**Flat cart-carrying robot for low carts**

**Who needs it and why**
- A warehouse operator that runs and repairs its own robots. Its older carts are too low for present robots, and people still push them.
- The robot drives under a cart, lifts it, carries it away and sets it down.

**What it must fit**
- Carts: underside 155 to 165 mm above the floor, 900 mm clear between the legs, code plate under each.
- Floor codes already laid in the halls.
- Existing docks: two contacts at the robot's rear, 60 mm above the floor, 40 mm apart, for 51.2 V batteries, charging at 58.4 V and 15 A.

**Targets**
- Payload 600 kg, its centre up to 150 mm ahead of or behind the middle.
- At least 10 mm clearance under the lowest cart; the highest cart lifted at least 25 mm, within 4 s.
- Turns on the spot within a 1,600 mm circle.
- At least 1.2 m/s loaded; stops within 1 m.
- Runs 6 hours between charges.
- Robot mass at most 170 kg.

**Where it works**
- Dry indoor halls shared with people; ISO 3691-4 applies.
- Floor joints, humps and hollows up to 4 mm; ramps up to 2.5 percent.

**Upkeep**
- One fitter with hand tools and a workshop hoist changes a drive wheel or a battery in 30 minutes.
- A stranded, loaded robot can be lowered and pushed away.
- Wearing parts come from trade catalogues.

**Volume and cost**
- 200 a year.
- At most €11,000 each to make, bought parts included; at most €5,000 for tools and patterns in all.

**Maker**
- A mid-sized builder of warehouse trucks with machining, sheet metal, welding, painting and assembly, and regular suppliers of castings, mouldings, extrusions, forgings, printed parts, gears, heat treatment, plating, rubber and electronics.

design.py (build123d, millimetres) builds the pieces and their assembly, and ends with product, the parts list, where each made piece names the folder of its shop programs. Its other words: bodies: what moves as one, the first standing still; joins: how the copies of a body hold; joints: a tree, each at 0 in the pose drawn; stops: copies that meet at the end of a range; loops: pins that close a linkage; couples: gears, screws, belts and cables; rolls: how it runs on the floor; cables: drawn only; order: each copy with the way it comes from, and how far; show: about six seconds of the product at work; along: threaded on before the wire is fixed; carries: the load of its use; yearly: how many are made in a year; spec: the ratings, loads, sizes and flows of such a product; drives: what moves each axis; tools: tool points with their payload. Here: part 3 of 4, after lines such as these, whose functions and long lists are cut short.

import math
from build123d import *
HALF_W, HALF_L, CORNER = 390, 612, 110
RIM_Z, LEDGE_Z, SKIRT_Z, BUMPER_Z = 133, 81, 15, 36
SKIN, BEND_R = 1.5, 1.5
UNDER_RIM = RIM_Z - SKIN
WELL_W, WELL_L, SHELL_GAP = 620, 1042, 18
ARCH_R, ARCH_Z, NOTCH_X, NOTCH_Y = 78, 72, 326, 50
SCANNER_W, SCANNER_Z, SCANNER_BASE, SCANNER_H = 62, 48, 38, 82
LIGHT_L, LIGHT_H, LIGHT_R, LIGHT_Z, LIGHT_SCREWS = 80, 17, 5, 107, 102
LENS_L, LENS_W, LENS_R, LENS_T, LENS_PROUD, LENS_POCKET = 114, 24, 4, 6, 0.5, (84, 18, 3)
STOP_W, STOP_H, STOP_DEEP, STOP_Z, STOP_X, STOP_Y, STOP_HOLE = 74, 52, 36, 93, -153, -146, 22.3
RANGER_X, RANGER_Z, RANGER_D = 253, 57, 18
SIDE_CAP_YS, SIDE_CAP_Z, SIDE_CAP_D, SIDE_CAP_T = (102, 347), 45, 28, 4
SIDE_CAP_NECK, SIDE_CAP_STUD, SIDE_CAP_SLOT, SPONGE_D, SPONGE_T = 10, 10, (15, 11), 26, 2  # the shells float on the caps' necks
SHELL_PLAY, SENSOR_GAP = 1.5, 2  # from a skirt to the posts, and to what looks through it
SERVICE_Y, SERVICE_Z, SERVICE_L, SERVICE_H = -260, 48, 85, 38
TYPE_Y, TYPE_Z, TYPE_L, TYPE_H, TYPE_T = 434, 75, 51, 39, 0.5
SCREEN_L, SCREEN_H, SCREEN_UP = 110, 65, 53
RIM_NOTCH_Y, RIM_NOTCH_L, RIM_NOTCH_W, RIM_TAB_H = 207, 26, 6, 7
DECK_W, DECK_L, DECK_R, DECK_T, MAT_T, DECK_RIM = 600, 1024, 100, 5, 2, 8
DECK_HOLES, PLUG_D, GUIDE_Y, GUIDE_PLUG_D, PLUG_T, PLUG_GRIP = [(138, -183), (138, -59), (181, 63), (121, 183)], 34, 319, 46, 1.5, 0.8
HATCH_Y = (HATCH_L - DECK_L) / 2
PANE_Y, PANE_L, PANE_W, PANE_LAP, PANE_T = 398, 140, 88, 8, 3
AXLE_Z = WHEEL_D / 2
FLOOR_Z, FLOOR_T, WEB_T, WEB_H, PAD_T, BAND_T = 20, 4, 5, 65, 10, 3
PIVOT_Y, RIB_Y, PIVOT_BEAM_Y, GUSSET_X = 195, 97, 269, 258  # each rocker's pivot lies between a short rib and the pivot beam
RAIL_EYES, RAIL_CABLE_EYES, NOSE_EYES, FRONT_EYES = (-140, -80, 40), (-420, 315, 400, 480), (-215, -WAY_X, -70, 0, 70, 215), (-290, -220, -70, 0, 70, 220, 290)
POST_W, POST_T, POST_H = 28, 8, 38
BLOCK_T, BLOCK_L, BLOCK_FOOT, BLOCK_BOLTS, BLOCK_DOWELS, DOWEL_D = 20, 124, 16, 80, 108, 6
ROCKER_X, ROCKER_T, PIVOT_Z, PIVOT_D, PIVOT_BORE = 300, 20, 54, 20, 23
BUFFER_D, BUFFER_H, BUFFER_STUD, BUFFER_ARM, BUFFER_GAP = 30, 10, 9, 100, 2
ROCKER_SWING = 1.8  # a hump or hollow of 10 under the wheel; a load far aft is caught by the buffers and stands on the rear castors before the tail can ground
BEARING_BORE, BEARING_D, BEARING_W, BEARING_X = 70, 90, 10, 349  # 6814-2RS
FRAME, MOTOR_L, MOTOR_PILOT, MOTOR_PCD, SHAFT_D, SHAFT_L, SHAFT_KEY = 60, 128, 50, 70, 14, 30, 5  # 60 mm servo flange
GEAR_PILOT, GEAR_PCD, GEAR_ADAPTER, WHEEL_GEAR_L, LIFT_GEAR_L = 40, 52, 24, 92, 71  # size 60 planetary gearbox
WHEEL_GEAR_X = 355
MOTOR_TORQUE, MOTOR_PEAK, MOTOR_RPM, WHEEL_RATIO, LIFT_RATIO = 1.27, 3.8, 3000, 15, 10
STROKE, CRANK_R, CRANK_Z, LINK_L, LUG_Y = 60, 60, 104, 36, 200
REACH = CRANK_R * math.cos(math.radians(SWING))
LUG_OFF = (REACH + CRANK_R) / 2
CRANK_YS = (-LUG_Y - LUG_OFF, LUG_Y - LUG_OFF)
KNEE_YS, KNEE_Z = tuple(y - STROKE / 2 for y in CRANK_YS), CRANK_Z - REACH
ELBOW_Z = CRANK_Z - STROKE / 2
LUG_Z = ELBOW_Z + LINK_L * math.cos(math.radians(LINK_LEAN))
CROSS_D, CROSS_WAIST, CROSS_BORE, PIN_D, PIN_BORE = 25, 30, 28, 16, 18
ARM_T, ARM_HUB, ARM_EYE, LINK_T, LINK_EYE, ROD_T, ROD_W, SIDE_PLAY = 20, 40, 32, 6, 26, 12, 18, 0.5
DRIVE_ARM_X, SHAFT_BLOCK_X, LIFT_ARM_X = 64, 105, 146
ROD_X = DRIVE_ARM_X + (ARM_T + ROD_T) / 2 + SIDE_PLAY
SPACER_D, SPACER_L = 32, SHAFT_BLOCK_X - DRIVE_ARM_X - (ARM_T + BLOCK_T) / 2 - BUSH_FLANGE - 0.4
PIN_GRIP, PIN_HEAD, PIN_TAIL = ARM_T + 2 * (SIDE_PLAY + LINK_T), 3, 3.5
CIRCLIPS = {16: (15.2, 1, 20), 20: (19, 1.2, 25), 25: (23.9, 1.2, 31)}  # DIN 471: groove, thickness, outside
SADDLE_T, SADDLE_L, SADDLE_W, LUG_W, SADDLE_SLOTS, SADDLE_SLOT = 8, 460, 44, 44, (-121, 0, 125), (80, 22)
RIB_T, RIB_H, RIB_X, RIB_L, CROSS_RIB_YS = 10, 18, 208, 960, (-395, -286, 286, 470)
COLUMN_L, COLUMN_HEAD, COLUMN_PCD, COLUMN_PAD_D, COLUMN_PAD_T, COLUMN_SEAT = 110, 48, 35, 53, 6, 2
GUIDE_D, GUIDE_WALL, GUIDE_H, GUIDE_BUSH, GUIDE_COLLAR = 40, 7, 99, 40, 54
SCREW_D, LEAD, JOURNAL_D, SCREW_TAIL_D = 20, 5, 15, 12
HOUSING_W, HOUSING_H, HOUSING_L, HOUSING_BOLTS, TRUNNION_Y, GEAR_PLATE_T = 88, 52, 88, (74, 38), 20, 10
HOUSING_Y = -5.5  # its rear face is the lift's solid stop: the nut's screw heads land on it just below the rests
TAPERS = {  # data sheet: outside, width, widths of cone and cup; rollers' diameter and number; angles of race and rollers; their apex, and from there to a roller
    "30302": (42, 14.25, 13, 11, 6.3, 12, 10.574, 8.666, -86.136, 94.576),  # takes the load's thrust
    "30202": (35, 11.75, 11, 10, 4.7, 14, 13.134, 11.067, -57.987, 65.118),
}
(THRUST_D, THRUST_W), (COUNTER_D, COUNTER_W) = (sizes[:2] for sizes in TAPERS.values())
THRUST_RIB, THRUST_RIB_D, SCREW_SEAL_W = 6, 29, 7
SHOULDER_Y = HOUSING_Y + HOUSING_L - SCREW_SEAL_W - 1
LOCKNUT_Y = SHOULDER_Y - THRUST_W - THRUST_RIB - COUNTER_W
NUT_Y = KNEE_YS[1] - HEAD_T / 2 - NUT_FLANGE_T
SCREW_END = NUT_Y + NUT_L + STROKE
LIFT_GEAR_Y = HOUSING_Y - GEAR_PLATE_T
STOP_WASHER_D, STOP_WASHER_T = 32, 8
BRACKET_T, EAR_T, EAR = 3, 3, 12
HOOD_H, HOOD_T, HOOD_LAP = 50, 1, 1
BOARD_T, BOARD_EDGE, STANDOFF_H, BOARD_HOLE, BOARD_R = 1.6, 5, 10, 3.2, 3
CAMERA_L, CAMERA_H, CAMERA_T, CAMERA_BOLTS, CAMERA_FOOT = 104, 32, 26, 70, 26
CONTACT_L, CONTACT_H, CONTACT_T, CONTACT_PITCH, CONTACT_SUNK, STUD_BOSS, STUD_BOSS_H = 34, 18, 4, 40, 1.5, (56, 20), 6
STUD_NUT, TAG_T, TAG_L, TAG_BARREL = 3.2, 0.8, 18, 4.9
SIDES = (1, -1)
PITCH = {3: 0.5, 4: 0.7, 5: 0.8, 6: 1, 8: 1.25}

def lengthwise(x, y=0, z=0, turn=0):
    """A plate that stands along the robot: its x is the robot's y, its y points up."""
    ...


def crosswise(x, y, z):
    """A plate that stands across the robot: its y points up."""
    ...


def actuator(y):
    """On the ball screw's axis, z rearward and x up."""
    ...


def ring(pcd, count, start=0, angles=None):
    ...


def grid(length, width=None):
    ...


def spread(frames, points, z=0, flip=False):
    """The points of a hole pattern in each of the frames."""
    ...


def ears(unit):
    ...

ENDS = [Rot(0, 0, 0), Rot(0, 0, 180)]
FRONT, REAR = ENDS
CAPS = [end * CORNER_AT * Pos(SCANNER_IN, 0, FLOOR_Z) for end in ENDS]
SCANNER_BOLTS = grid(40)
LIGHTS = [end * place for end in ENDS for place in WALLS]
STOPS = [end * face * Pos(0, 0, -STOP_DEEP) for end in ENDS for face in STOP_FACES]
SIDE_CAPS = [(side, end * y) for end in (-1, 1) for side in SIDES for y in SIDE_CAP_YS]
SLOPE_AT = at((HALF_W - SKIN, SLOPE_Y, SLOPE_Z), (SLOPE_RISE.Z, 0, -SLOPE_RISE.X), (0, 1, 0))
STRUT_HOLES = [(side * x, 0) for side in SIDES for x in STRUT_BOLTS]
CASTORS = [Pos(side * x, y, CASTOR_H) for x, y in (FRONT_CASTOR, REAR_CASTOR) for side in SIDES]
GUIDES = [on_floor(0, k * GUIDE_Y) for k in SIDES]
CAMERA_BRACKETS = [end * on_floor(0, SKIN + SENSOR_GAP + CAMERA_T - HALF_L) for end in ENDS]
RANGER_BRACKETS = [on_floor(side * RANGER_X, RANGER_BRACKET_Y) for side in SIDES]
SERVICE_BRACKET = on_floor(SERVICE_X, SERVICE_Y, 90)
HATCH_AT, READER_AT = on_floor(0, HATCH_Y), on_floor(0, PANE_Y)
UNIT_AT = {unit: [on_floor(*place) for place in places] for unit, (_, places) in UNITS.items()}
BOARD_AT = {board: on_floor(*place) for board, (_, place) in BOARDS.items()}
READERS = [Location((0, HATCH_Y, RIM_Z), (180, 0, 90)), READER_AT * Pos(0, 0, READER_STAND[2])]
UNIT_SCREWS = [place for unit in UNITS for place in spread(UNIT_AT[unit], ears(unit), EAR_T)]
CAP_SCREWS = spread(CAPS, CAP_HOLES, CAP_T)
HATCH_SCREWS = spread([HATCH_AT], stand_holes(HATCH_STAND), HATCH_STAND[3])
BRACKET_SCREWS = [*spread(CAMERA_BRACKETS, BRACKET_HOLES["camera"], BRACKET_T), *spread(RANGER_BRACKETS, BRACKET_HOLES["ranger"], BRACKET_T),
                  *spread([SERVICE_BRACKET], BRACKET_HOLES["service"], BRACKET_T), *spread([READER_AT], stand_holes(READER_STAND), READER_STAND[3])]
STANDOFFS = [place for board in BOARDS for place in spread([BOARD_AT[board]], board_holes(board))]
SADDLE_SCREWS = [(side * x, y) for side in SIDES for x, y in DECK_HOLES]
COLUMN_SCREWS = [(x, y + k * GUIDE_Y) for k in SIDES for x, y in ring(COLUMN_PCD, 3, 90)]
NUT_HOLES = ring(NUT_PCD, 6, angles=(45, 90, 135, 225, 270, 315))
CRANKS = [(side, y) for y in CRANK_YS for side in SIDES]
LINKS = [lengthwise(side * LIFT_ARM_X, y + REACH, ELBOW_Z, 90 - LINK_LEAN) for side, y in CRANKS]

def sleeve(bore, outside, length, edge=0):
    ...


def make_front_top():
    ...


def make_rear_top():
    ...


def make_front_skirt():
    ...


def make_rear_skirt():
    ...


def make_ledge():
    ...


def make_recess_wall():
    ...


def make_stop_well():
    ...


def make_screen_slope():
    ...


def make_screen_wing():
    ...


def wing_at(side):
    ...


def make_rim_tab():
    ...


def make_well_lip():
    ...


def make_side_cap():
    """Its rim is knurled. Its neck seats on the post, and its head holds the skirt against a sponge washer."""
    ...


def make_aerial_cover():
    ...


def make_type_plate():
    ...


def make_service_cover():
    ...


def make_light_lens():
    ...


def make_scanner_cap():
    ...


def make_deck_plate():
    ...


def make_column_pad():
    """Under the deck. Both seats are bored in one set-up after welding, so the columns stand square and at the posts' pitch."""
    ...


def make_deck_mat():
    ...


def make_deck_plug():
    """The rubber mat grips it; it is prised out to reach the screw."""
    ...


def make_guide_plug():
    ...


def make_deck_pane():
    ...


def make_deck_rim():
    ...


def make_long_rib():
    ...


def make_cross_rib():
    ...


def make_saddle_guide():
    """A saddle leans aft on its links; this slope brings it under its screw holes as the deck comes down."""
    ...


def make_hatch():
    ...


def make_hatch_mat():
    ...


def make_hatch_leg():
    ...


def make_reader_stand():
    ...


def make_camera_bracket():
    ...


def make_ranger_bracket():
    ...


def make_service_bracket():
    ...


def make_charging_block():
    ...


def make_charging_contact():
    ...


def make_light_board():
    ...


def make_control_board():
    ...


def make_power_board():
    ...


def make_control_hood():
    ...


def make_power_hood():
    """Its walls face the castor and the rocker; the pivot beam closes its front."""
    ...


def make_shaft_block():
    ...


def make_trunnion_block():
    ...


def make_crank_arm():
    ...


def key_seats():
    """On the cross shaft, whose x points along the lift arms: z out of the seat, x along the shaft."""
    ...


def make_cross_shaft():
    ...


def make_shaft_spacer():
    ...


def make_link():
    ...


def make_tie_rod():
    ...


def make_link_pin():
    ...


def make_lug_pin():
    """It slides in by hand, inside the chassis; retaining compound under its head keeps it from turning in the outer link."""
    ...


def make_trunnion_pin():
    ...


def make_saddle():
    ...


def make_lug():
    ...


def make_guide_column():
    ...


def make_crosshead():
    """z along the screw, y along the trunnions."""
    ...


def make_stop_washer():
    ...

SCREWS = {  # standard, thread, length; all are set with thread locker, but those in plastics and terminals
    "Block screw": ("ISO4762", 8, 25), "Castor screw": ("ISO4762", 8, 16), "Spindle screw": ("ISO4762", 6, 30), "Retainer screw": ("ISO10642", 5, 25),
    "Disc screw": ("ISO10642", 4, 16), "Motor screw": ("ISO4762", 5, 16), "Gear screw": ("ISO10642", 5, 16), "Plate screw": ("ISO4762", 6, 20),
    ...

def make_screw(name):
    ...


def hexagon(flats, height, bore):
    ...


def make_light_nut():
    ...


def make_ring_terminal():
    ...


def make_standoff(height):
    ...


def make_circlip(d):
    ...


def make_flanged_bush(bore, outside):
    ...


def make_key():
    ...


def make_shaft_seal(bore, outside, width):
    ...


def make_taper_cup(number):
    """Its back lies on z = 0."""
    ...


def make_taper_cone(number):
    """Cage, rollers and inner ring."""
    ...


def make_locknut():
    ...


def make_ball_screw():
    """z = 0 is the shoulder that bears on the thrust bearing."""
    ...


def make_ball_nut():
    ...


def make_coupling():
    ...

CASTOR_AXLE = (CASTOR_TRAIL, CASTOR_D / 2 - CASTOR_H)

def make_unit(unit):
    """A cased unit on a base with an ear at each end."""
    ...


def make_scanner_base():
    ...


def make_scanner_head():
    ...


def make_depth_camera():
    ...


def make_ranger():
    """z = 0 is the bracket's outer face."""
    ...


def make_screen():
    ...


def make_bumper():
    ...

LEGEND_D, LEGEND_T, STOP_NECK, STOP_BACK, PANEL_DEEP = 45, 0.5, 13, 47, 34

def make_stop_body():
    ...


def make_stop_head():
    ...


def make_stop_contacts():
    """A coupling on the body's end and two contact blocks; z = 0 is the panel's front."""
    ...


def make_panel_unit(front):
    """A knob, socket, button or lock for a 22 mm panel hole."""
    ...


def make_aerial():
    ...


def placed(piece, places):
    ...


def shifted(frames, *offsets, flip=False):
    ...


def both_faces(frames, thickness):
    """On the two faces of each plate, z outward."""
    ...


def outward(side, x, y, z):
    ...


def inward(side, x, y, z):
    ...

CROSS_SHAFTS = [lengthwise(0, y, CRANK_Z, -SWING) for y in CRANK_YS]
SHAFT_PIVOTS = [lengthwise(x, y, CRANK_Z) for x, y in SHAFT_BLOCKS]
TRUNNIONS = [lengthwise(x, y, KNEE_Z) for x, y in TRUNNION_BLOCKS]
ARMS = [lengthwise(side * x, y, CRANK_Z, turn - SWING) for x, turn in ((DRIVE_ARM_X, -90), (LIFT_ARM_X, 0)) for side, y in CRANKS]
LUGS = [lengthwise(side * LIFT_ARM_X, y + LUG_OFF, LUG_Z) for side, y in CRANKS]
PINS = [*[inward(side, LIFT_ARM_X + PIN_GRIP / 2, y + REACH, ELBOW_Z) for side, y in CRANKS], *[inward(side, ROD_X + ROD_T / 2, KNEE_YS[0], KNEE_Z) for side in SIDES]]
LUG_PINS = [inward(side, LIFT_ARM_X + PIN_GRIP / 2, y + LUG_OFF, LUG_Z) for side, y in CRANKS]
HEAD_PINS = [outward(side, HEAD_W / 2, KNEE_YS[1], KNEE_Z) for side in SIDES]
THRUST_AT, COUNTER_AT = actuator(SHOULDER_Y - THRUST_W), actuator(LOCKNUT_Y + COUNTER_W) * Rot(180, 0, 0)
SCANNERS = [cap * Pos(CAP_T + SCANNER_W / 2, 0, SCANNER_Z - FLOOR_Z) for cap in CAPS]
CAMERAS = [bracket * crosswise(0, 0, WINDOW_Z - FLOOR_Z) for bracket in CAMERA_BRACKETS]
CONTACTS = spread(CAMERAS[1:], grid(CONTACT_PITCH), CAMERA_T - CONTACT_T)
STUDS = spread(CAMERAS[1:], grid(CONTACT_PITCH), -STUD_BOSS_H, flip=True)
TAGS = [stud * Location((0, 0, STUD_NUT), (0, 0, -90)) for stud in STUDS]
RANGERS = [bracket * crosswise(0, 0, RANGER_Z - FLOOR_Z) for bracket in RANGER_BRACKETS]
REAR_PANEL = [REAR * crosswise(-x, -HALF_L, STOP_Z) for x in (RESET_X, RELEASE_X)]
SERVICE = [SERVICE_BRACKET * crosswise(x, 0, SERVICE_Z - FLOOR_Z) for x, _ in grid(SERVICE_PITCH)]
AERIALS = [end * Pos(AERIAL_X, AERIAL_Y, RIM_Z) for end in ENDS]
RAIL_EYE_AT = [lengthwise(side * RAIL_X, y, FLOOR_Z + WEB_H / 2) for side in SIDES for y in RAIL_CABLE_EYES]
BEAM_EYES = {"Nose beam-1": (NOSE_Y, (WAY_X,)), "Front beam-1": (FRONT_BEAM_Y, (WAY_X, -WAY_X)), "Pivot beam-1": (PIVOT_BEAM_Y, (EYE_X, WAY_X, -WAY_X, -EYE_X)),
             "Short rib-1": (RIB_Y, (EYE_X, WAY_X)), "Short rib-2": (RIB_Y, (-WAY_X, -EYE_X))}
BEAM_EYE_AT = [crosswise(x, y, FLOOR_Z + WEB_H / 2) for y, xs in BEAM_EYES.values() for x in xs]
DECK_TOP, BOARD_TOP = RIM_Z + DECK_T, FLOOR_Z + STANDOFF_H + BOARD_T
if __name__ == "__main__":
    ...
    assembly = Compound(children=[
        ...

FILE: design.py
        THRUST_AT * make_taper_cone("30302"),  # Thrust cone-1
        THRUST_AT * make_taper_cup("30302"),  # Thrust cup-1
        COUNTER_AT * make_taper_cone("30202"),  # Counter cone-1
        COUNTER_AT * make_taper_cup("30202"),  # Counter cup-1
        actuator(HOUSING_Y + HOUSING_L) * Rot(180, 0, 0) * make_shaft_seal(SCREW_D, THRUST_D, SCREW_SEAL_W),  # Screw seal-1
        actuator(LOCKNUT_Y) * make_locknut(),  # Locknut-1
        actuator(LIFT_GEAR_Y + 12) * make_coupling(),  # Coupling-1
        actuator(SHOULDER_Y) * make_ball_screw(),  # Ball screw-1
        actuator(NUT_Y) * make_ball_nut(),  # Ball nut-1
        *placed(make_screw("Nut screw"), spread([actuator(NUT_Y)], NUT_HOLES, flip=True)),  # Nut screw
        actuator(SCREW_END) * make_stop_washer(),  # Stop washer-1
        actuator(SCREW_END + STOP_WASHER_T) * make_screw("End screw"),  # End screw-1
        actuator(KNEE_YS[1]) * make_crosshead(),  # Crosshead-1
        *placed(make_trunnion_pin(), HEAD_PINS),  # Trunnion pin
        *placed(make_trunnion_block(), TRUNNIONS),  # Trunnion block
        *placed(make_shaft_block(), SHAFT_PIVOTS),  # Shaft block
        *placed(make_flanged_bush(CROSS_D, CROSS_BORE), both_faces(SHAFT_PIVOTS, BLOCK_T)),  # Shaft bush
        *placed(make_cross_shaft(), CROSS_SHAFTS),  # Cross shaft
        *placed(make_key(), [shaft * seat for shaft in CROSS_SHAFTS for seat in key_seats()]),  # Key
        *placed(make_crank_arm(), ARMS),  # Crank arm
        *placed(make_shaft_spacer(), [outward(side, x, y, CRANK_Z) for side, y in CRANKS for x in (DRIVE_ARM_X + ARM_T / 2, LIFT_ARM_X - ARM_T / 2 - SPACER_L)]),  # Shaft spacer
        *placed(make_circlip(CROSS_D), [outward(side, LIFT_ARM_X + ARM_T / 2 + 0.15, y, CRANK_Z) for side, y in CRANKS]),  # Shaft circlip
        *placed(sleeve(PIN_D, PIN_BORE, ARM_T), shifted([*[arm * Pos(CRANK_R, 0) for arm in ARMS], *LUGS, *TRUNNIONS], -ARM_T / 2)),  # Eye bush
        *placed(make_tie_rod(), [lengthwise(side * ROD_X, sum(KNEE_YS) / 2, KNEE_Z) for side in SIDES]),  # Tie rod
        *placed(sleeve(PIN_D, PIN_BORE, ROD_T), [outward(side, ROD_X - ROD_T / 2, KNEE_YS[1], KNEE_Z) for side in SIDES]),  # Rod bush
        *placed(make_link(), shifted(LINKS, (PIN_GRIP - LINK_T) / 2, (LINK_T - PIN_GRIP) / 2)),  # Link
        *placed(make_link_pin(), PINS),  # Link pin
        *placed(make_lug_pin(), LUG_PINS),  # Lug pin
        *placed(make_circlip(PIN_D), shifted(PINS + LUG_PINS + HEAD_PINS, PIN_GRIP + 0.15)),  # Pin circlip
        *placed(make_lug(), LUGS),  # Lug
        *placed(make_saddle(), [Location((0, 0, RIM_Z - SADDLE_T / 2), (0, turn, 0)) for turn in (0, 180)]),  # Saddle
        *placed(sleeve(CROSS_D, CROSS_BORE, GUIDE_BUSH), shifted(GUIDES, GUIDE_H - GUIDE_BUSH)),  # Guide bush
        *placed(make_guide_column(), shifted(GUIDES, RIM_Z - COLUMN_PAD_T + COLUMN_SEAT - FLOOR_Z)),  # Guide column
        *placed(make_column_pad(), shifted(GUIDES, RIM_Z - FLOOR_Z)),  # Column pad
        Location((0, 0, RIM_Z)) * make_deck_plate(),  # Deck plate-1
        *placed(make_deck_rim(), [Location((0, 0, RIM_Z - DECK_RIM / 2), (0, turn, 0)) for turn in (0, 180)]),  # Deck rim
        *placed(make_long_rib(), [lengthwise(side * RIB_X, 0, RIM_Z) for side in SIDES]),  # Long rib
        *placed(make_cross_rib(), [crosswise(0, y, RIM_Z) for y in CROSS_RIB_YS]),  # Cross rib
        *placed(make_saddle_guide(), [lengthwise(side * LIFT_ARM_X, 0, RIM_Z) for side in SIDES]),  # Saddle guide
        Location((0, PANE_Y, RIM_Z - PANE_T)) * make_deck_pane(),  # Deck pane-1
        Location((0, 0, DECK_TOP)) * make_deck_mat(),  # Deck mat-1
        *placed(make_screw("Deck screw"), spread([FRONT], SADDLE_SCREWS, DECK_TOP)),  # Deck screw
        *placed(make_screw("Column screw"), spread([FRONT], COLUMN_SCREWS, DECK_TOP)),  # Column screw
        *placed(make_deck_plug(), spread([FRONT], SADDLE_SCREWS, DECK_TOP)),  # Deck plug
        *placed(make_guide_plug(), shifted(GUIDES, DECK_TOP - FLOOR_Z)),  # Guide plug
        *placed(make_hatch_leg(), [HATCH_AT * end for end in ENDS]),  # Hatch leg
        Location((0, HATCH_Y, RIM_Z)) * make_hatch(),  # Hatch-1
        Location((0, HATCH_Y, DECK_TOP)) * make_hatch_mat(),  # Hatch mat-1
        *placed(make_unit("battery"), UNIT_AT["battery"]),  # Battery
        *placed(make_unit("drive"), UNIT_AT["drive"]),  # Servo drive
        *placed(make_unit("converter"), UNIT_AT["converter"]),  # Converter
        *placed(make_unit("computer"), UNIT_AT["computer"]),  # Computer
        *placed(make_unit("contactor"), UNIT_AT["contactor"]),  # Contactor
        *placed(make_unit("fuse"), UNIT_AT["fuse"]),  # Main fuse
        *placed(make_unit("diode"), UNIT_AT["diode"]),  # Charging diode
        *placed(make_unit("chopper"), UNIT_AT["chopper"]),  # Brake chopper
        *placed(make_unit("safety"), UNIT_AT["safety"]),  # Safety controller
        *placed(make_unit("junction"), UNIT_AT["junction"]),  # Junction box
        *placed(make_unit("reader"), READERS),  # Code reader
        *placed(make_unit("limit"), UNIT_AT["limit"]),  # Limit switch
        *placed(make_unit("speaker"), UNIT_AT["speaker"]),  # Speaker
        READER_AT * make_reader_stand(),  # Reader stand-1
        *placed(make_screw("Unit screw"), [*UNIT_SCREWS, *CAP_SCREWS, *BRACKET_SCREWS, *HATCH_SCREWS, *spread(READERS[::-1], ears("reader"), EAR_T)]),  # Unit screw
        *placed(make_standoff(STANDOFF_H), STANDOFFS),  # Standoff
        BOARD_AT["control"] * Pos(0, 0, STANDOFF_H) * make_control_board(),  # Control board-1
        BOARD_AT["power"] * Pos(0, 0, STANDOFF_H) * make_power_board(),  # Power board-1
        *placed(make_standoff(HOOD_H), shifted(STANDOFFS, STANDOFF_H + BOARD_T)),  # Hood post
        BOARD_AT["control"] * Pos(0, 0, STANDOFF_H + BOARD_T + HOOD_H) * make_control_hood(),  # Control hood-1

        BOARD_AT["power"] * Pos(0, 0, STANDOFF_H + BOARD_T + HOOD_H) * make_power_hood(),  # Power hood-1
        *placed(make_screw("Board screw"), shifted(STANDOFFS, STANDOFF_H + BOARD_T + HOOD_H + HOOD_T)),  # Board screw
        *placed(make_scanner_cap(), CAPS),  # Scanner cap
        *placed(make_scanner_base(), SCANNERS),  # Scanner base
        *placed(make_scanner_head(), shifted(SCANNERS, SCANNER_BASE)),  # Scanner head
        *placed(make_camera_bracket(), CAMERA_BRACKETS),  # Camera bracket
        CAMERAS[0] * make_depth_camera(),  # Depth camera-1
        CAMERAS[1] * make_charging_block(),  # Charging block-1
        *placed(make_charging_contact(), CONTACTS),  # Charging contact
        *placed(make_screw("Contact screw"), shifted(CONTACTS, CONTACT_T)),  # Contact screw
        *placed(hexagon(7, STUD_NUT, 4), shifted(STUDS, 0, STUD_NUT + TAG_T)),  # Contact nut
        *placed(make_ring_terminal(), TAGS),  # Ring terminal
        *placed(make_screw("Sensor screw"), [*spread([cap * lengthwise(0, 0, SCANNER_Z + SCANNER_BASE / 2 - FLOOR_Z) for cap in CAPS], SCANNER_BOLTS, flip=True), *spread(CAMERAS, grid(CAMERA_BOLTS), -BRACKET_T, flip=True)]),  # Sensor screw
        *placed(make_ranger_bracket(), RANGER_BRACKETS),  # Ranger bracket
        *placed(make_ranger(), RANGERS),  # Ranger
        *placed(hexagon(24, 4, RANGER_D), shifted(RANGERS, -BRACKET_T, flip=True)),  # Ranger nut
        SERVICE_BRACKET * make_service_bracket(),  # Service bracket-1
        SERVICE[1] * make_panel_unit("knob"),  # Main switch-1
        SERVICE[0] * make_panel_unit("socket"),  # Service socket-1
        REAR_PANEL[0] * make_panel_unit("button"),  # Reset button-1
        REAR_PANEL[1] * make_panel_unit("lock"),  # Release switch-1
        *placed(sleeve(22, 29, 6), [*shifted(STOPS, -SKIN, flip=True), *shifted(SERVICE, -BRACKET_T, flip=True), *shifted(REAR_PANEL, -SKIN, flip=True)]),  # Panel nut
        Location((0, 0, UNDER_RIM)) * make_front_top(),  # Front top-1
        REAR * Location((0, 0, UNDER_RIM)) * make_rear_top(),  # Rear top-1
        FRONT * make_front_skirt(),  # Front skirt-1
        REAR * make_rear_skirt(),  # Rear skirt-1
        *placed(make_ledge(), shifted(ENDS, LEDGE_Z - SKIN)),  # Ledge
        *placed(make_recess_wall(), ENDS),  # Recess wall
        *placed(make_stop_well(), STOPS),  # Stop well
        *placed(make_rim_tab(), [end * crosswise(side * (NOTCH_X + WELL_W / 2) / 2, -SHELL_GAP / 2, UNDER_RIM - RIM_TAB_H / 2) for end in ENDS for side in SIDES]),  # Rim tab
        *placed(make_well_lip(), shifted(ENDS, UNDER_RIM)),  # Well lip
        SLOPE_AT * make_screen_slope(),  # Screen slope-1
        *placed(make_screen_wing(), [wing_at(side) for side in SIDES]),  # Screen wing
        SLOPE_AT * Pos(0, SCREEN_UP, 0) * make_screen(),  # Screen-1
        *placed(sleeve(STOP_HOLE, LEGEND_D, LEGEND_T), STOPS),  # Stop legend
        *placed(make_stop_body(), shifted(STOPS, LEGEND_T)),  # Stop body
        *placed(make_stop_head(), shifted(STOPS, LEGEND_T)),  # Stop head
        *placed(make_stop_contacts(), [stop * Location((0, 0, LEGEND_T), (0, 0, 90)) for stop in STOPS]),  # Stop contacts
        *placed(make_light_lens(), shifted(LIGHTS, -SKIN)),  # Light lens
        *placed(make_light_board(), shifted(LIGHTS, -SKIN - LENS_T - BOARD_T)),  # Light board
        *placed(make_screw("Light screw"), spread(LIGHTS, grid(LIGHT_SCREWS))),  # Light screw
        *placed(make_light_nut(), spread(LIGHTS, grid(LIGHT_SCREWS), -SKIN - LENS_T - BOARD_T, flip=True)),  # Light nut
        *placed(make_aerial_cover(), AERIALS),  # Aerial cover
        *placed(make_aerial(), shifted(AERIALS, 0, flip=True)),  # Aerial
        lengthwise(HALF_W, SERVICE_Y, SERVICE_Z) * make_service_cover(),  # Service cover-1
        lengthwise(HALF_W, TYPE_Y, TYPE_Z) * make_type_plate(),  # Type plate-1
        *placed(make_side_cap(), [outward(side, HALF_W, y, SIDE_CAP_Z) for side, y in SIDE_CAPS]),  # Side cap
        *placed(sleeve(SIDE_CAP_NECK + 1, SPONGE_D, SPONGE_T), [inward(side, HALF_W - SKIN, y, SIDE_CAP_Z) for side, y in SIDE_CAPS]),  # Sponge washer
        *placed(make_bumper(), shifted(ENDS, SKIRT_Z)),  # Bumper
    ])


# ---------------------------------------------------------------- the product
ORANGE, BLACK, GREY, MAT = "#f47414 paint", "#26272a paint", "#55585c paint", "#5c5f63 rubber"
S355, S235, DC01, C45, ALU = "structural steel S355", "mild steel S235", "steel DC01", "steel C45", "aluminium 6061-T6"
MADE = [
    (S355, BLACK, ["Floor", "Rail", "Nose beam", "Front beam", "Pivot beam", "Short rib", "Gusset", "Cap post", "Rocker pad", "Shaft pad", "Trunnion pad", "Guide post", "Guide bridge", "Strut seat", "Castor bridge",
                   "Rocker", "Castor shelf", "Saddle", "Lug", "Deck plate", "Long rib", "Cross rib", "Saddle guide", "Column pad"]),
    (S235, BLACK, ["Sump", "Bumper rail", "Wheel guard", "Deck rim", "Hatch", "Hatch leg"]),
    (DC01, ORANGE, ["Front top", "Rear top", "Front skirt", "Rear skirt", "Ledge", "Recess wall", "Stop well", "Rim tab", "Screen slope", "Screen wing"]),
    (S235, ORANGE, ["Well lip"]),
    (S235, GREY, ["Scanner cap"]),
    (S235, "zinc steel", ["Camera bracket", "Ranger bracket", "Service bracket", "Reader stand"]),
    (S355, "zinc steel", ["Crank arm", "Link", "Tie rod", "Stop washer", "Retainer", "Strut"]),
    ("alloy steel 42CrMo4", "blackened steel", ["Rocker pin", "Link pin", "Lug pin", "Trunnion pin", "Housing trunnion", "Cross shaft", "Guide column"]),
    (C45, "blackened steel", ["Crosshead", "Drive flange", "Spindle"]),
    ("free-cutting steel 11SMnPb30", "#4c4f53 paint", ["Side cap"]),
    (ALU, "aluminium", ["Rocker block", "Shaft block", "Trunnion block", "Screw housing", "Gear plate", "Shaft spacer", "Rest post", "Wheel core"]),
    (ALU, "#424548 paint", ["Face disc"]),
    ("aluminium 5052-H32", "#63676b paint", ["Type plate"]),
    ("aluminium 5052-H32", "aluminium", ["Control hood", "Power hood"]),
    ("TPU", "#3e4144 rubber", ["Tyre"]),
    ("rubber NBR", MAT, ["Deck mat", "Hatch mat"]),
    ("ABS", "#38383b plastic", ["Deck plug", "Guide plug"]),
    ("ABS", "#4e5155 plastic", ["Aerial cover"]),
    ("PA12", "#38393c plastic", ["Service cover"]),
    ("acrylic", "#22f548 plastic", ["Light lens"]),
    ("acrylic", "#333235 plastic", ["Deck pane"]),  # a dark grade that passes the reader's infrared light
    ("acetal (POM)", "black plastic", ["Charging block"]),
    ("copper", "nickel", ["Charging contact"]),
    ("FR4", "green plastic", ["Light board", "Control board", "Power board"]),
]


def thread(d, start, end, male=False, pitch=None):
    return {"male": male, "d": d, "pitch": pitch or PITCH[d], "from": list(start), "to": list(end)}


def tapped(d, points, start, end):
    return [thread(d, (x, y, start), (x, y, end)) for x, y in points]


def bought(name, material, finish, grams=None, threads=None):
    return {"bought": name, "material": material, "finish": finish, **({"grams": grams} if grams else {}), **({"threads": threads} if threads else {})}


def gearbox(name, label, length, grams):
    holes = tapped(5, ring(GEAR_PCD, 4, 45), 0, -9) + tapped(5, ring(MOTOR_PCD, 4, 45), -length, 10 - length)
    return {name: bought(label, "steel", "blackened steel", grams, holes), f"{name} output": bought(label, "steel", "steel", 300), f"{name} input": bought(label, "steel", "steel", 100)}


THREADS = {  # where two made pieces screw together
    "Side cap": [thread(6, (0, 0, -SKIN - SHELL_PLAY - 2), (0, 0, -SKIN - SHELL_PLAY - SIDE_CAP_STUD), True)],
    "Cap post": tapped(6, [(0, SIDE_CAP_Z - FLOOR_Z)], POST_T / 2, -POST_T / 2),
}
SERVO = "servo motor 60 mm, 48 V 400 W, 1.27 N m, 3000 rpm, with 24 V spring brake and multi-turn encoder"
CASTOR, WHEEL_BEARING = "twin-wheel swivel castor 60 mm, polyurethane, 85 high, 250 kg", "thin section ball bearing 6814-2RS, 70 x 90 x 10"  # for level floors: steps to 5 mm, taken at 0.3 m/s, and slopes to 3 percent
THRUST, COUNTER = (f"taper roller bearing {number}, {JOURNAL_D} x {sizes[0]} x {sizes[1]}" for number, sizes in TAPERS.items())
BALL_SCREW, SCANNER, STOP = "ball screw and nut 20 x 5 with wipers, ends and seal collar ground, 15.2 kN", "safety laser scanner 270 degrees, PL d, OSSD pair and Ethernet, 24 V 4 W", "emergency stop button 22 mm, 30 mm head, twist release, 2 NC"
PANEL_THREAD = [thread(22, (0, 0, -1), (0, 0, -13), True, 1.5)]
BRASS = {"material": "brass", "finish": "brass"}
BOUGHT = {
    **{name: {"bought": f"{standard} M{d}x{length}", **(BRASS if name == "Contact screw" else {"finish": "blackened steel"})} for name, (standard, d, length) in SCREWS.items()},
    "Light nut": {"bought": "ISO4032 M3"},
    "Block dowel": {"bought": f"ISO2338 {DOWEL_D}x20"},
    "Contact nut": {"bought": "ISO4032 M4", **BRASS},
    "Ring terminal": bought("insulated cable lug with an M4 eye, for 2.5 mm2", "copper", "blue plastic", 1),
    **{name: bought(f"hexagon standoff M3 x {h}, male-female", "brass", "brass", h // 5, [thread(3, (0, 0, 0), (0, 0, -5), True), *tapped(3, [(0, 0)], h, h - 6)]) for name, h in (("Standoff", STANDOFF_H), ("Hood post", HOOD_H))},
    "Key": bought("square-ended parallel key DIN6885 B 8 x 7 x 20, steel C45", "steel", "steel"),
    **{name: bought(f"shaft circlip DIN 471 {d} x {CIRCLIPS[d][1]}", "spring steel", "blackened steel") for name, d in (("Pin circlip", PIN_D), ("Rocker circlip", PIVOT_D), ("Shaft circlip", CROSS_D))},
    "Bore circlip": bought("bore circlip DIN 472 90 x 3", "spring steel", "blackened steel"),
    "Rocker bush": bought("flanged composite bush 20 x 23 x 11.5", "bronze", "bronze"),
    "Shaft bush": bought("flanged composite bush 25 x 28 x 11.5", "bronze", "bronze"),
    "Eye bush": bought("wrapped composite bush 16 x 18 x 20", "bronze", "bronze"),
    "Rod bush": bought("wrapped composite bush 16 x 18 x 12", "bronze", "bronze"),
    "Guide bush": bought("wrapped composite bush 25 x 28 x 40", "bronze", "bronze"),
    "Wheel bearing inner": bought(WHEEL_BEARING, "steel", "steel", 60),
    "Wheel bearing outer": bought(WHEEL_BEARING, "steel", "steel", 80),
    "Wheel seal": bought("rotary shaft seal 75 x 90 x 8, type A, nbr", "rubber NBR", "black rubber", 20),
    "Screw seal": bought("rotary shaft seal 20 x 42 x 7, type A, nbr", "rubber NBR", "black rubber", 10),  # with the gearbox, it shuts the grease in round both bearings
    "Thrust cone": bought(THRUST, "bearing steel 100Cr6", "steel", 62),
    "Thrust cup": bought(THRUST, "bearing steel 100Cr6", "steel", 32),
    "Counter cone": bought(COUNTER, "bearing steel 100Cr6", "steel", 34),
    "Counter cup": bought(COUNTER, "bearing steel 100Cr6", "steel", 16),
    "Locknut": bought("bearing lock nut KM2 M15 x 1", "steel", "steel", 10, [thread(JOURNAL_D, (0, 0, 0), (0, 0, -5), pitch=1)]),  # sets the bearings' play; fixed with thread locker
    "Coupling": bought("jaw coupling 30 mm, keyed bores 14 and 12, 12.5 N m", "aluminium", "aluminium", 55),
    "Ball screw": bought(BALL_SCREW, "steel", "steel", 360, [thread(JOURNAL_D, (0, 0, LOCKNUT_Y - SHOULDER_Y + 1), (0, 0, LOCKNUT_Y - SHOULDER_Y - 6.5), True, 1), *tapped(8, [(0, 0)], SCREW_END - SHOULDER_Y, SCREW_END - SHOULDER_Y - 15)]),
    "Ball nut": bought(BALL_SCREW, "steel", "steel", 330),
    "Servo stator": bought(SERVO, "aluminium", "#26272a paint", 900),
    "Servo rotor": bought(SERVO, "steel", "steel", 300),
    "Servo brake": bought(SERVO, "steel", "steel", 400),
    "Servo encoder": bought(SERVO, "pa6", "red plastic", 100),
    **gearbox("Wheel gearbox", f"planetary gearbox size 60, {WHEEL_RATIO}:1, 44 N m", WHEEL_GEAR_L, 700),
    **gearbox("Lift gearbox", f"planetary gearbox size 60, {LIFT_RATIO}:1, 15 N m", LIFT_GEAR_L, 500),
    "Castor plate": bought(CASTOR, "steel", "zinc steel", 500),
    "Castor fork": bought(CASTOR, "steel", "zinc steel", 400),
    "Castor wheels": bought(CASTOR, "polyurethane", "#3e4144 rubber", 350),
    "Rocker buffer": bought("stop buffer 30 x 10, polyurethane rubber 90 Shore A, M8 stud", "polyurethane rubber", "black rubber", 22, [thread(8, (0, 0, 0), (0, 0, -BUFFER_STUD), True)]),
    "Rest pad": bought("self-adhesive polyurethane pad 16 x 3", "polyurethane", "black rubber", 1),
    "Sponge washer": bought("self-adhesive EPDM foam washer 26 x 11 x 2", "foam", "black rubber", 1),
    "Cable duct": bought("self-adhesive flat cable trunking 40 x 9 with clip-on lid, 330 long", "pvc", "grey plastic", 42),
    "Oval grommet": bought("oval rubber grommet for a 46 x 30 slot, 5 mm panel", "rubber", "black rubber", 3),
    "Cable tie": {**bought("cable tie 3.6 x 140, nylon, 180 N", "pa66", "black plastic", 1), "flexible": True},
    "Bumper": bought("safety edge, EPDM 20 x 13, self-adhesive, with 8k2 end resistor", "rubber EPDM", "#303236 rubber", 260),
    "Battery": bought("lithium iron phosphate battery pack 51.2 V 10 Ah, 40 A, with protection board, thermistor and CAN", "aluminium", "#2c3138 paint", 5200),
    "Servo drive": bought("servo drive 24 to 70 V, 15 A, 35 A peak, 24 V logic feed, CANopen, two-channel safe torque off, quick stop input, brake output with forced release", "aluminium", "#3a3c40 paint", 330),
    "Converter": bought("DC converter, 36 to 72 V in, 24 V out, 150 W", "aluminium", "aluminium", 280),
    "Computer": bought("fanless navigation computer 24 V 15 W with Ethernet switch, Wi-Fi and inertial sensor", "aluminium", "aluminium", 420),
    "Contactor": bought("DC contactor 80 V 100 A, 24 V coil with suppressor, mirror contact and precharge", "pa6", "black plastic", 220),
    "Main fuse": bought("fuse holder with MIDI fuse 70 V 40 A, and a through stud for the return", "pa6", "black plastic", 60),
    "Charging diode": bought("ideal diode module 80 V 30 A, with a through terminal for the return", "aluminium", "#3a3c40 paint", 70),
    "Brake chopper": bought("brake chopper, on at 60 V, with 2.7 ohm resistor, 50 W, 1.3 kW for 2 s, and thermal cut-out", "aluminium", "aluminium", 350),
    "Safety controller": bought("cased safety controller PL e, 24 V 4 W: 20 pulse-tested inputs, two for 8k2 edges, speed monitor, 6 safe outputs of 2 A, CAN", "pc", "yellow plastic", 450),
    "Junction box": bought("passive M12 junction box, 6 ports, IP67, 24 V", "pbt", "yellow plastic", 160),
    "Code reader": bought("2D code reader with infrared ring light, 24 V 3 W", "aluminium", "#3a3c40 paint", 130),
    "Limit switch": bought("inductive proximity switch, 24 V, range 5 mm", "pa6", "yellow plastic", 25),
    "Speaker": bought("cased loudspeaker 8 ohm 3 W", "abs", "black plastic", 60),
    "Scanner base": bought(SCANNER, "aluminium", "#343336 paint", 170, [thread(4, (-SCANNER_W / 2, y, SCANNER_BASE / 2), (9 - SCANNER_W / 2, y, SCANNER_BASE / 2)) for y, _ in SCANNER_BOLTS]),
    "Scanner head": bought(SCANNER, "pc", "#1e1b1b plastic", 80),
    "Depth camera": bought("stereo depth camera, 5 V 2 W", "aluminium", "#18181a plastic", 90, tapped(4, grid(CAMERA_BOLTS), 0, 10)),
    "Ranger": bought("time-of-flight range sensor M18, 24 V", "pbt", "#18181a plastic", 30, [thread(RANGER_D, (0, 0, 0), (0, 0, -18), True, 1)]),
    "Ranger nut": bought("sensor nut M18 x 1", "brass", "nickel", 5, [thread(RANGER_D, (0, 0, 0), (0, 0, 4), pitch=1)]),
    "Main switch": bought("selector switch 22 mm, 2 positions, 60 V 6 A", "pa6", "black plastic", 40, PANEL_THREAD),
    "Reset button": bought("flush push button 22 mm, 1 NO, 24 V", "pa6", "blue plastic", 30, PANEL_THREAD),
    "Release switch": bought("key selector switch 22 mm, 3 positions, one of them sprung back, 2 NO and 2 NC, 24 V 3 A", "pa6", "black plastic", 60, PANEL_THREAD),
    "Service socket": bought("RJ45 panel socket 22 mm", "pa6", "black plastic", 20, PANEL_THREAD),
    "Panel nut": bought("panel nut M22 x 1.5", "pa6", "grey plastic", 4, [thread(22, (0, 0, 0), (0, 0, 6), pitch=1.5)]),
    "Stop legend": bought("emergency stop legend disc 45 mm", "pvc", "#d8a420 plastic", 1),
    "Stop body": bought(STOP, "pa6", "#8c0f14 plastic", 14, PANEL_THREAD),
    "Stop head": bought(STOP, "pa6", "#c41826 plastic", 9),
    "Stop contacts": bought(STOP, "pa6", "grey plastic", 28),
    "Screen": bought("5 inch touch screen module 800 x 480, 24 V 2 W, with adhesive gasket", "glass", "#313134 plastic", 160),
    "Aerial": bought("self-adhesive Wi-Fi aerial, 2.4 and 5 GHz", "fr4", "black plastic", 4),
}


def n(name, *numbers):
    return [f"{name}-{k}" for k in numbers]


def batch(name, size, k=1, skip=0):
    """The k-th run of that many copies."""
    return n(name, *range(skip + size * (k - 1) + 1, skip + size * k + 1))


def one(k, *names):
    return [f"{name}-{k}" for name in names]


def pairs(firsts, seconds, how):
    return [[a, b, how] for a, b in zip(firsts, seconds)]


def onto(base, copies, how):
    return [[copy, base, how] for copy in copies]


def twice(copies):
    return [copy for copy in copies for _ in SIDES]


def hinge(name, on, moves, place, axis=(1, 0, 0), **more):
    return {"name": name, "type": "hinge", "on": on, "moves": moves, "at": list(place), "axis": list(axis), **more}


def put(copies, way=(0, 0, 1), travel=150):
    return {"put": [copies] if isinstance(copies, str) else copies, "from": list(way), "travel": travel}


def group(name, first, *steps):
    return {"group": name, "steps": [{"put": [first] if isinstance(first, str) else first}, *steps]}


def normal(place, sign=1):
    return [round(v, 6) for v in Plane(place).z_dir * sign]


UP, DOWN, AHEAD, ASTERN = (0, 0, 1), (0, 0, -1), (0, -1, 0), (0, 1, 0)
HANDS = list(zip((1, 2), SIDES, ("right", "left")))
CRANK_NAMES = ("front crank", "rear crank")
CASTOR_NAMES = ("front right", "front left", "rear right", "rear left")
LINK_NAMES = [f"{name} link" for name in CASTOR_NAMES]
MOTOR_CASE = ("Servo stator", "Servo brake", "Servo encoder")

bodies = {
    "chassis": ["Floor-1"],
    "deck": [*one(1, "Deck plate", "Deck pane", "Deck mat"), *batch("Deck rim", 2), *batch("Long rib", 2), *batch("Cross rib", 4), *batch("Saddle guide", 2), *batch("Column pad", 2), *batch("Deck screw", 8), *batch("Column screw", 6), *batch("Deck plug", 8), *batch("Guide plug", 2),
             *batch("Guide column", 2), *batch("Saddle", 2), *batch("Lug", 4), *batch("Eye bush", 4, 3)],
    "actuator": [*one(1, "Screw housing", "Gear plate", "Lift gearbox", "Thrust cup", "Counter cup", "Screw seal"), *one(3, *MOTOR_CASE), *batch("Motor screw", 4, 3), *batch("Gear screw", 4), *batch("Plate screw", 4), *batch("Housing trunnion", 2)],
    "ball screw": one(1, "Ball screw", "Locknut", "Coupling", "Lift gearbox output", "Stop washer", "End screw", "Thrust cone", "Counter cone"),
    "lift rotor": ["Servo rotor-3", "Lift gearbox input-1"],
    "crosshead": [*one(1, "Crosshead", "Ball nut"), *batch("Nut screw", 6), *batch("Trunnion pin", 2), *n("Pin circlip", 11, 12)],
}
joints = [
    {"name": "lift", "type": "slide", "on": "chassis", "moves": "deck", "at": [0, GUIDE_Y, RIM_Z], "axis": list(UP), "range": [0, STROKE]},
    hinge("trunnion", "chassis", "actuator", (0, TRUNNION_Y, KNEE_Z)),
    {"name": "nut", "type": "slide", "on": "actuator", "moves": "crosshead", "at": [0, KNEE_YS[1], KNEE_Z], "axis": list(ASTERN)},
    hinge("ball screw", "actuator", "ball screw", (0, SHOULDER_Y, KNEE_Z), ASTERN),
    hinge("lift rotor", "actuator", "lift rotor", (0, LIFT_GEAR_Y - LIFT_GEAR_L, KNEE_Z), ASTERN),
]
loops = [{"between": ["crosshead", "rear crank"], "at": [0, KNEE_YS[1], KNEE_Z], "axis": [1, 0, 0]}]
couples = [
    {"follows": "ball screw", "drive": "nut", "ratio": -360 / LEAD, "between": ["Ball screw-1", "Ball nut-1"], "unit": True},
    {"follows": "lift rotor", "drive": "ball screw", "ratio": LIFT_RATIO, "between": ["Lift gearbox input-1", "Lift gearbox output-1"], "unit": True},
]
LIFT_GAIN = 2000 * math.pi / LEAD * LIFT_RATIO * 0.77  # newtons at the deck for each N m of the motor, with the losses of gearbox, screw and bushes
LIFT_PEAK = 12500  # the drive's current limit keeps the motor to the coupling's 12.5 N m
WHEEL_PEAK = 38  # N m; the drives' current limit keeps the gearboxes under their 44 N m, in braking too, when their losses add to it
drives = [{"joint": "lift", "by": ["Servo stator-3", "Servo rotor-3"], "rated": round(MOTOR_TORQUE * LIFT_GAIN, -3), "peak": LIFT_PEAK, "speed": round(MOTOR_RPM / 60 / LIFT_RATIO * LEAD * 0.95), "brake": True}]
for k, side, hand in HANDS:
    bodies[f"{hand} rocker"] = [*one(k, "Rocker", "Castor shelf", "Spindle", "Retainer", "Wheel gearbox", *MOTOR_CASE), f"Castor plate-{k + 2}", *batch("Castor screw", 4, k + 2), *batch("Rocker bush", 2, k),
                                *batch("Spindle screw", 4, k), *batch("Retainer screw", 4, k), *batch("Motor screw", 4, k), *batch("Wheel bearing inner", 2, k)]
    bodies[f"{hand} wheel"] = [*one(k, "Wheel core", "Tyre", "Drive flange", "Face disc", "Bore circlip", "Wheel seal", "Wheel gearbox output"), *batch("Wheel bearing outer", 2, k), *batch("Disc screw", 6, k)]
    bodies[f"{hand} rotor"] = one(k, "Servo rotor", "Wheel gearbox input")
    bodies[f"{hand} tie rod"] = [*one(k, "Tie rod", "Rod bush"), *one(4 + k, "Link pin", "Pin circlip")]
    bodies[CRANK_NAMES[k - 1]] = [f"Cross shaft-{k}", *batch("Key", 4, k), *batch("Shaft spacer", 4, k), *batch("Shaft circlip", 2, k), *[copy for name in ("Crank arm", "Eye bush") for j in (k, k + 2) for copy in batch(name, 2, j)]]
    joints += [
        hinge(f"{hand} rocker", "chassis", f"{hand} rocker", (side * ROCKER_X, PIVOT_Y, PIVOT_Z), range=[-ROCKER_SWING, ROCKER_SWING], holds_by="load"),  # it follows the floor under its wheel and castor
        hinge(f"{hand} wheel", f"{hand} rocker", f"{hand} wheel", (side * (BEARING_X + BEARING_W), 0, AXLE_Z)),
        hinge(f"{hand} rotor", f"{hand} rocker", f"{hand} rotor", (side * (WHEEL_GEAR_X - WHEEL_GEAR_L), 0, AXLE_Z)),
        hinge(CRANK_NAMES[k - 1], "chassis", CRANK_NAMES[k - 1], (0, CRANK_YS[k - 1], CRANK_Z)),
        hinge(f"{hand} tie rod", "front crank", f"{hand} tie rod", (side * ROD_X, KNEE_YS[0], KNEE_Z)),
    ]
    loops.append({"between": [f"{hand} tie rod", "crosshead"], "at": [side * ROD_X, KNEE_YS[1], KNEE_Z], "axis": [1, 0, 0]})
    couples.append({"follows": f"{hand} rotor", "drive": f"{hand} wheel", "ratio": WHEEL_RATIO, "between": one(k, "Wheel gearbox input", "Wheel gearbox output"), "unit": True})
    drives.append({"joint": f"{hand} wheel", "by": one(k, "Servo stator", "Servo rotor"), "rated": round(MOTOR_TORQUE * WHEEL_RATIO * 0.94), "peak": min(WHEEL_PEAK, round(MOTOR_PEAK * WHEEL_RATIO * 0.94)), "speed": 6 * MOTOR_RPM / WHEEL_RATIO, "brake": True})
for k, (name, castor, link, (side, y)) in enumerate(zip(CASTOR_NAMES, CASTORS, LINK_NAMES, CRANKS), 1):
    bodies[f"{name} fork"], bodies[f"{name} castor"] = [f"Castor fork-{k}"], [f"Castor wheels-{k}"]
    bodies[link] = [*batch("Link", 2, k), *one(k, "Link pin", "Lug pin"), *n("Pin circlip", k, 6 + k)]
    joints += [
        hinge(f"{name} swivel", "chassis" if k < 3 else f"{name[5:]} rocker", f"{name} fork", castor.position - (0, 0, 12), UP),
        hinge(f"{name} castor", f"{name} fork", f"{name} castor", castor.position + (0, *CASTOR_AXLE)),
        hinge(link, CRANK_NAMES[k > 2], link, (side * LIFT_ARM_X, y + REACH, ELBOW_Z)),
    ]
    loops.append({"between": [link, "deck"], "at": [side * LIFT_ARM_X, y + LUG_OFF, LUG_Z], "axis": [1, 0, 0]})

TOPS, SKIRTS = ("Front top-1", "Rear top-1"), ("Front skirt-1", "Rear skirt-1")
SEATS = [*batch("Rocker pad", 2), *batch("Shaft pad", 4), *batch("Trunnion pad", 2)]
ON_FLOOR = ["Sump-1", *SEATS, *batch("Guide post", 2), *batch("Rail", 2), *one(1, "Nose beam", "Front beam", "Pivot beam"), *batch("Short rib", 2), *batch("Gusset", 2), *batch("Cap post", 8), *batch("Wheel guard", 4), *batch("Bumper rail", 2)]
joins = [  # MIG welds in the chassis, rockers and deck; TIG seams, ground flush, in the shells
    *onto("Floor-1", ON_FLOOR, "weld"),
    *[[rail, beam, "weld"] for rail in batch("Rail", 2) for beam in one(1, "Nose beam", "Front beam", "Pivot beam")],
    *[[bridge, beam, "weld"] for bridge in batch("Castor bridge", 2) for beam in one(1, "Nose beam", "Front beam")],
    *pairs(batch("Short rib", 2), batch("Rail", 2), "weld"), *pairs(batch("Gusset", 2), batch("Short rib", 2), "weld"), *onto("Pivot beam-1", batch("Gusset", 2), "weld"),
    *[[f"Rocker pad-{k}", web_copy, "weld"] for k in (1, 2) for web_copy in (*one(k, "Gusset", "Short rib"), "Pivot beam-1")],
    *pairs(SEATS[2:], 3 * batch("Rail", 2), "weld"), *[[f"Strut seat-{k}", web_copy, "weld"] for k in (1, 2) for web_copy in one(k, "Rail", "Short rib")],
    *[[f"Guide bridge-{k}", held, "weld"] for k, beam in ((1, "Pivot beam-1"), (2, "Front beam-1")) for held in (f"Guide post-{k}", beam, *batch("Rail", 2))],
    *pairs(batch("Castor shelf", 2), batch("Rocker", 2), "weld"), *onto("Cross rib-3", batch("Saddle guide", 2), "weld"),
    *onto("Deck plate-1", [*batch("Deck rim", 2), *batch("Long rib", 2), *batch("Cross rib", 4), *batch("Saddle guide", 2), *batch("Column pad", 2)], "weld"),
    *[[cross, rib, "weld"] for cross in batch("Cross rib", 4) for rib in batch("Long rib", 2)],
    *pairs(batch("Lug", 4), 2 * batch("Saddle", 2), "weld"), *onto("Hatch-1", batch("Hatch leg", 2), "weld"),
    *pairs(TOPS, SKIRTS, "weld"), *pairs(batch("Ledge", 2), SKIRTS, "weld"), *pairs(batch("Recess wall", 2), TOPS, "weld"), *pairs(batch("Recess wall", 2), batch("Ledge", 2), "weld"),
    *pairs(batch("Stop well", 4), twice(SKIRTS), "weld"), *pairs(batch("Rim tab", 4), twice(TOPS), "weld"),
    *pairs(batch("Well lip", 2), TOPS, "weld"), *pairs(batch("Rim tab", 4), twice(batch("Well lip", 2)), "weld"),
    *[[facet, shell, "weld"] for facet in ("Screen slope-1", *batch("Screen wing", 2)) for shell in (TOPS[1], SKIRTS[1])],
    *pairs(batch("Block dowel", 20), twice([*twice(SEATS[:2]), *SEATS[2:]]), "press"),
    *pairs(batch("Rocker bush", 4), twice(batch("Rocker", 2)), "press"), *pairs(batch("Shaft bush", 8), twice(batch("Shaft block", 4)), "press"),
    *pairs(batch("Eye bush", 14), [*batch("Crank arm", 8), *batch("Lug", 4), *batch("Trunnion block", 2)], "press"),
    *pairs(batch("Rod bush", 2), batch("Tie rod", 2), "press"), *pairs(batch("Link pin", 6), [*n("Link", 1, 4, 5, 8), *batch("Tie rod", 2)], "press"), *pairs(batch("Guide bush", 2), batch("Guide post", 2), "press"),
    *pairs(batch("Wheel bearing outer", 4), twice(batch("Wheel core", 2)), "press"), *pairs(batch("Wheel seal", 2), batch("Wheel core", 2), "press"),
    *onto("Screw housing-1", [*one(1, "Thrust cup", "Counter cup", "Screw seal"), *batch("Housing trunnion", 2)], "press"), *onto("Crosshead-1", batch("Trunnion pin", 2), "press"),
    *onto("Ball screw-1", one(1, "Thrust cone", "Counter cone"), "press"), *pairs(batch("Contact screw", 2), batch("Charging contact", 2), "solder"),
    *pairs(batch("Tyre", 2), batch("Wheel core", 2), "overmould"),
    *pairs(batch("Pin circlip", 12), [*batch("Link pin", 6), *batch("Lug pin", 4), *batch("Trunnion pin", 2)], "snap"), *pairs(batch("Rocker circlip", 2), batch("Rocker pin", 2), "snap"),
    *pairs(batch("Shaft circlip", 4), twice(batch("Cross shaft", 2)), "snap"), *pairs(batch("Bore circlip", 2), batch("Wheel core", 2), "snap"),
    *onto("Deck plate-1", one(1, "Deck mat", "Deck pane"), "glue"), ["Hatch mat-1", "Hatch-1", "glue"], *onto("Deck mat-1", [*batch("Deck plug", 8), *batch("Guide plug", 2)], "press"),
    *pairs(batch("Rest pad", 4), batch("Rest post", 4), "glue"), *pairs(batch("Bumper", 2), batch("Bumper rail", 2), "glue"),
    *pairs(batch("Aerial cover", 2), TOPS, "glue"), *pairs(batch("Aerial", 2), batch("Aerial cover", 2), "glue"),
    ["Screen-1", "Screen slope-1", "glue"], ["Type plate-1", SKIRTS[1], "glue"], ["Service cover-1", SKIRTS[0], "snap"],
    *pairs(batch("Lug pin", 4), n("Link", 1, 4, 5, 8), "glue"), *onto("Floor-1", batch("Cable duct", 2), "glue"), *pairs(batch("Sponge washer", 8), twice(twice(SKIRTS)), "glue"),
    *pairs(batch("Oval grommet", len(RAIL_EYE_AT + BEAM_EYE_AT)), [*[rail for rail in batch("Rail", 2) for _ in RAIL_CABLE_EYES], *[beam for beam, (_, xs) in BEAM_EYES.items() for _ in xs]], "snap"),
    *onto("Strut-1", batch("Cable tie", 2), "tie"),
]


def clip_on(copy, way):
    return put(copy, way, 6)


def bushed(name, eye, bushes, ways):
    return [group(name, eye, *[put(bush, way, 45) for bush, way in zip(bushes, ways)])]


def servo(k):
    return [*one(k, *MOTOR_CASE), f"Servo rotor-{k}"]


def castor(k):
    return one(k, "Castor plate", "Castor fork", "Castor wheels")


def drive_steps(k, side, hand):
    out, back = (side, 0, 0), (-side, 0, 0)
    return [
        group(f"{hand} wheel", f"Wheel core-{k}", {"put": [f"Tyre-{k}"], "in_place": "poured"},  # cast round the blasted and primed core
              *[put(one(j, "Wheel bearing outer", "Wheel bearing inner"), back, 50) for j in (2 * k, 2 * k - 1)], put(f"Bore circlip-{k}", back, 30), put(f"Wheel seal-{k}", back, 30)),
        group(f"{hand} drive", f"Rocker-{k}", put(f"Castor shelf-{k}", back, 30), put(f"Rocker bush-{2 * k - 1}", (1, 0, 0), 30), put(f"Rocker bush-{2 * k}", (-1, 0, 0), 30),
              put(f"Spindle-{k}", out, 30), put(batch("Spindle screw", 4, k), back, 40), put(one(k, "Wheel gearbox", "Wheel gearbox output", "Wheel gearbox input"), back, 120),
              put(f"@{hand} wheel", out, 70), put(f"Retainer-{k}", out, 40), put(batch("Retainer screw", 4, k), out, 50),
              put(f"Drive flange-{k}", out, 40), put(f"Face disc-{k}", out, 20), put(batch("Disc screw", 6, k), out, 30),
              put(servo(k), back, 50), put(batch("Motor screw", 4, k), back, 150), put(castor(k + 2), DOWN, 40), put(batch("Castor screw", 4, k + 2), DOWN, 90),
              put(batch("Rocker block", 2, k), DOWN, 80), put(f"Rocker pin-{k}", out, 80), clip_on(f"Rocker circlip-{k}", back)),
    ]


def lift_steps():
    """The lift is built on a jig that holds its six blocks from above as they will stand, and is lowered onto the dowels by that jig."""
    steps = [
        group("crosshead", "Crosshead-1", put("Trunnion pin-1", (1, 0, 0), 30), put("Trunnion pin-2", (-1, 0, 0), 30), put(one(1, "Ball screw", "Ball nut"), AHEAD, 120), put(batch("Nut screw", 6), AHEAD, 110)),
        group("lift gear", one(1, "Lift gearbox", "Lift gearbox output", "Lift gearbox input"), put("Gear plate-1", ASTERN, 50), put(batch("Gear screw", 4), ASTERN, 40), put("Coupling-1", ASTERN, 40)),
    ]
    for k in range(1, 9):
        steps += bushed(f"arm {k}", f"Crank arm-{k}", [f"Eye bush-{k}"], [(1, 0, 0)])
    for k in range(1, 5):
        steps += bushed(f"shaft block {k}", f"Shaft block-{k}", batch("Shaft bush", 2, k), [(1, 0, 0), (-1, 0, 0)])
    for k, side, hand in HANDS:
        out = (side, 0, 0)
        steps += bushed(f"{hand} trunnion block", f"Trunnion block-{k}", [f"Eye bush-{12 + k}"], [out])
        steps += bushed(f"{hand} tie rod", f"Tie rod-{k}", [f"Rod bush-{k}"], [out])
        steps += [group(f"{hand} saddle", f"Saddle-{k}", put(n("Lug", k, k + 2), DOWN, 30), put(n("Eye bush", 8 + k, 10 + k), out, 45))]
        seats = [normal(CROSS_SHAFTS[k - 1] * seat) for seat in key_seats()]
        steps += [group(f"cross shaft {k}", f"Cross shaft-{k}", put(n("Key", 4 * k - 3, 4 * k - 2), seats[0], 20))]
    lift = [put("Housing trunnion-1", (1, 0, 0), 30), put("Housing trunnion-2", (-1, 0, 0), 30), put("Counter cup-1", AHEAD, 80), put(one(1, "Thrust cup", "Thrust cone"), ASTERN, 40), put("Screw seal-1", ASTERN, 20),
            put("@crosshead", ASTERN, 80),  # the screw is pressed into the thrust cone, which stands on a tube of 20 x 2 through the housing's open front
            put("Counter cone-1", AHEAD, 80),  # the same tube presses it on, while the screw stands on its bare end
            put("Locknut-1", AHEAD, 70), put("Stop washer-1", ASTERN, 20), put("End screw-1", ASTERN, 30),
            put("@lift gear", AHEAD, 60), put(batch("Plate screw", 4), AHEAD, 100), put(servo(3), AHEAD, 50), put(batch("Motor screw", 4, 3), AHEAD, 150),
            put("@cross shaft 2", UP, 30)]
    for k, side, hand in HANDS:
        lift += [put(f"@{hand} trunnion block", (side, 0, 0), 40), put(f"@arm {k + 2}", (side, 0, 0), 130), put(f"@{hand} tie rod", (side, 0, 0), 40), clip_on(f"Pin circlip-{10 + k}", (side, 0, 0))]
    steps += [group("front crank", "@cross shaft 1", *[put(f"@arm {k}", (side, 0, 0), 130) for k, side, _ in HANDS])]
    lift += [put("@front crank", UP, 80)]
    for k, side, hand in HANDS:
        lift += [put(f"Link pin-{4 + k}", (side, 0, 0), 40), clip_on(f"Pin circlip-{4 + k}", (-side, 0, 0))]
    for k, (side, y) in enumerate(CRANKS, 1):
        out, key = (side, 0, 0), 4 * ((k - 1) // 2) + 3 + (side < 0)
        lift += [put(f"Shaft spacer-{2 * k - 1}", out, 100), put(f"@shaft block {k}", out, 80), put(f"Shaft spacer-{2 * k}", out, 60), put(f"Key-{key}", seats[2], 20), put(f"@arm {k + 4}", out, 40), clip_on(f"Shaft circlip-{k}", out)]
    for k, (side, y) in enumerate(CRANKS, 1):
        lift += [put(batch("Link", 2, k), ASTERN, 50), put(f"Link pin-{k}", (side, 0, 0), 45), clip_on(f"Pin circlip-{k}", (-side, 0, 0))]
    steps += [group("lift", "Screw housing-1", *lift), put("@lift"), put(batch("Block screw", 20)), put("Strut-1"), put(batch("Strut screw", len(STRUT_HOLES))), {"put": batch("Cable tie", 2), "in_place": "tied"},
              *[put(f"@{hand} saddle", UP, 50) for _, _, hand in HANDS]]
    for k, (side, y) in enumerate(CRANKS, 1):
        steps += [put(f"Lug pin-{k}", (side, 0, 0), 45), clip_on(f"Pin circlip-{6 + k}", (-side, 0, 0))]
    return steps

def shell_steps(k, name):
    steps = [put(f"Ledge-{k}", UP, 70), put(f"Recess wall-{k}", UP, 70), put(TOPS[k - 1], UP, 30), put(batch("Rim tab", 2, k), DOWN, 30)]
    steps += [put(f"Stop well-{j}", normal(STOPS[j - 1], -1), 30) for j in (2 * k - 1, 2 * k)]
    if k == 2:
        steps += [put(facet, (-1, 0, 0), 70) for facet in ("Screen slope-1", *batch("Screen wing", 2))]
    steps += [put(f"Well lip-{k}", DOWN, 20)]
    if k == 2:
        steps += [put("Screen-1", normal(SLOPE_AT, -1), 30), put("Type plate-1", (1, 0, 0), 20), put(one(1, "Reset button", "Release switch"), ASTERN, 50), put(n("Panel nut", 7, 8), AHEAD, 40)]
    steps += [put(batch("Sponge washer", 2, 2 * k - 2 + j), (-side, 0, 0), 10) for j, side, _ in HANDS]
    for j in (2 * k - 1, 2 * k):
        out, back = normal(STOPS[j - 1]), normal(STOPS[j - 1], -1)
        steps += [put(f"Stop legend-{j}", out, 50), put(one(j, "Stop body", "Stop head"), out, 70), put(f"Panel nut-{j}", back, 20), put(f"Stop contacts-{j}", back, 20)]
        out, back = normal(LIGHTS[j - 1]), normal(LIGHTS[j - 1], -1)
        steps += [put(f"Light lens-{j}", back, 12), put(f"Light board-{j}", back, 12), put(batch("Light screw", 2, j), out, 25), put(batch("Light nut", 2, j), back, 15)]
    return group(name, SKIRTS[k - 1], *steps, put(f"Aerial cover-{k}", UP, 20), put(f"Aerial-{k}", DOWN, 20))


def sensor_steps():
    steps = []
    for k, side, _ in HANDS:
        out = list(Plane(CAPS[k - 1]).x_dir)
        steps += [group(f"scanner {k}", f"Scanner cap-{k}", put(one(k, "Scanner base", "Scanner head"), out, 80), put(batch("Sensor screw", 2, k), [-v for v in out], 20)),
                  group(f"ranger {k}", f"Ranger bracket-{k}", put(f"Ranger-{k}", AHEAD, 40), put(f"Ranger nut-{k}", ASTERN, 30)),
                  group(f"contact {k}", f"Charging contact-{k}", put(f"Contact screw-{k}", ASTERN, 50))]
    return [*steps, group("camera", "Camera bracket-1", put("Depth camera-1", AHEAD, 20), put(batch("Sensor screw", 2, 3), ASTERN, 30)),
            group("charger", "Camera bracket-2", put("Charging block-1", ASTERN, 20), put(batch("Sensor screw", 2, 4), AHEAD, 30), put("@contact 1", ASTERN, 50), put("@contact 2", ASTERN, 50),
                  put(n("Contact nut", 1, 3), AHEAD, 20), put(batch("Ring terminal", 2), AHEAD, 20), put(n("Contact nut", 2, 4), AHEAD, 20)),
            group("service", "Service bracket-1", put(one(1, "Main switch", "Service socket"), (1, 0, 0), 50), put(n("Panel nut", 5, 6), (-1, 0, 0), 50)),
            group("hatch", "Hatch-1", put(batch("Hatch leg", 2), DOWN, 20), put("Hatch mat-1", UP, 20), put("Code reader-1", DOWN, 130), put(batch("Unit screw", 2, skip=FLOOR_SCREWS + 6), DOWN, 130))]


FLOOR_SCREWS, PACK_SCREWS = len(UNIT_SCREWS + CAP_SCREWS + BRACKET_SCREWS), 2 * len(ears("battery"))
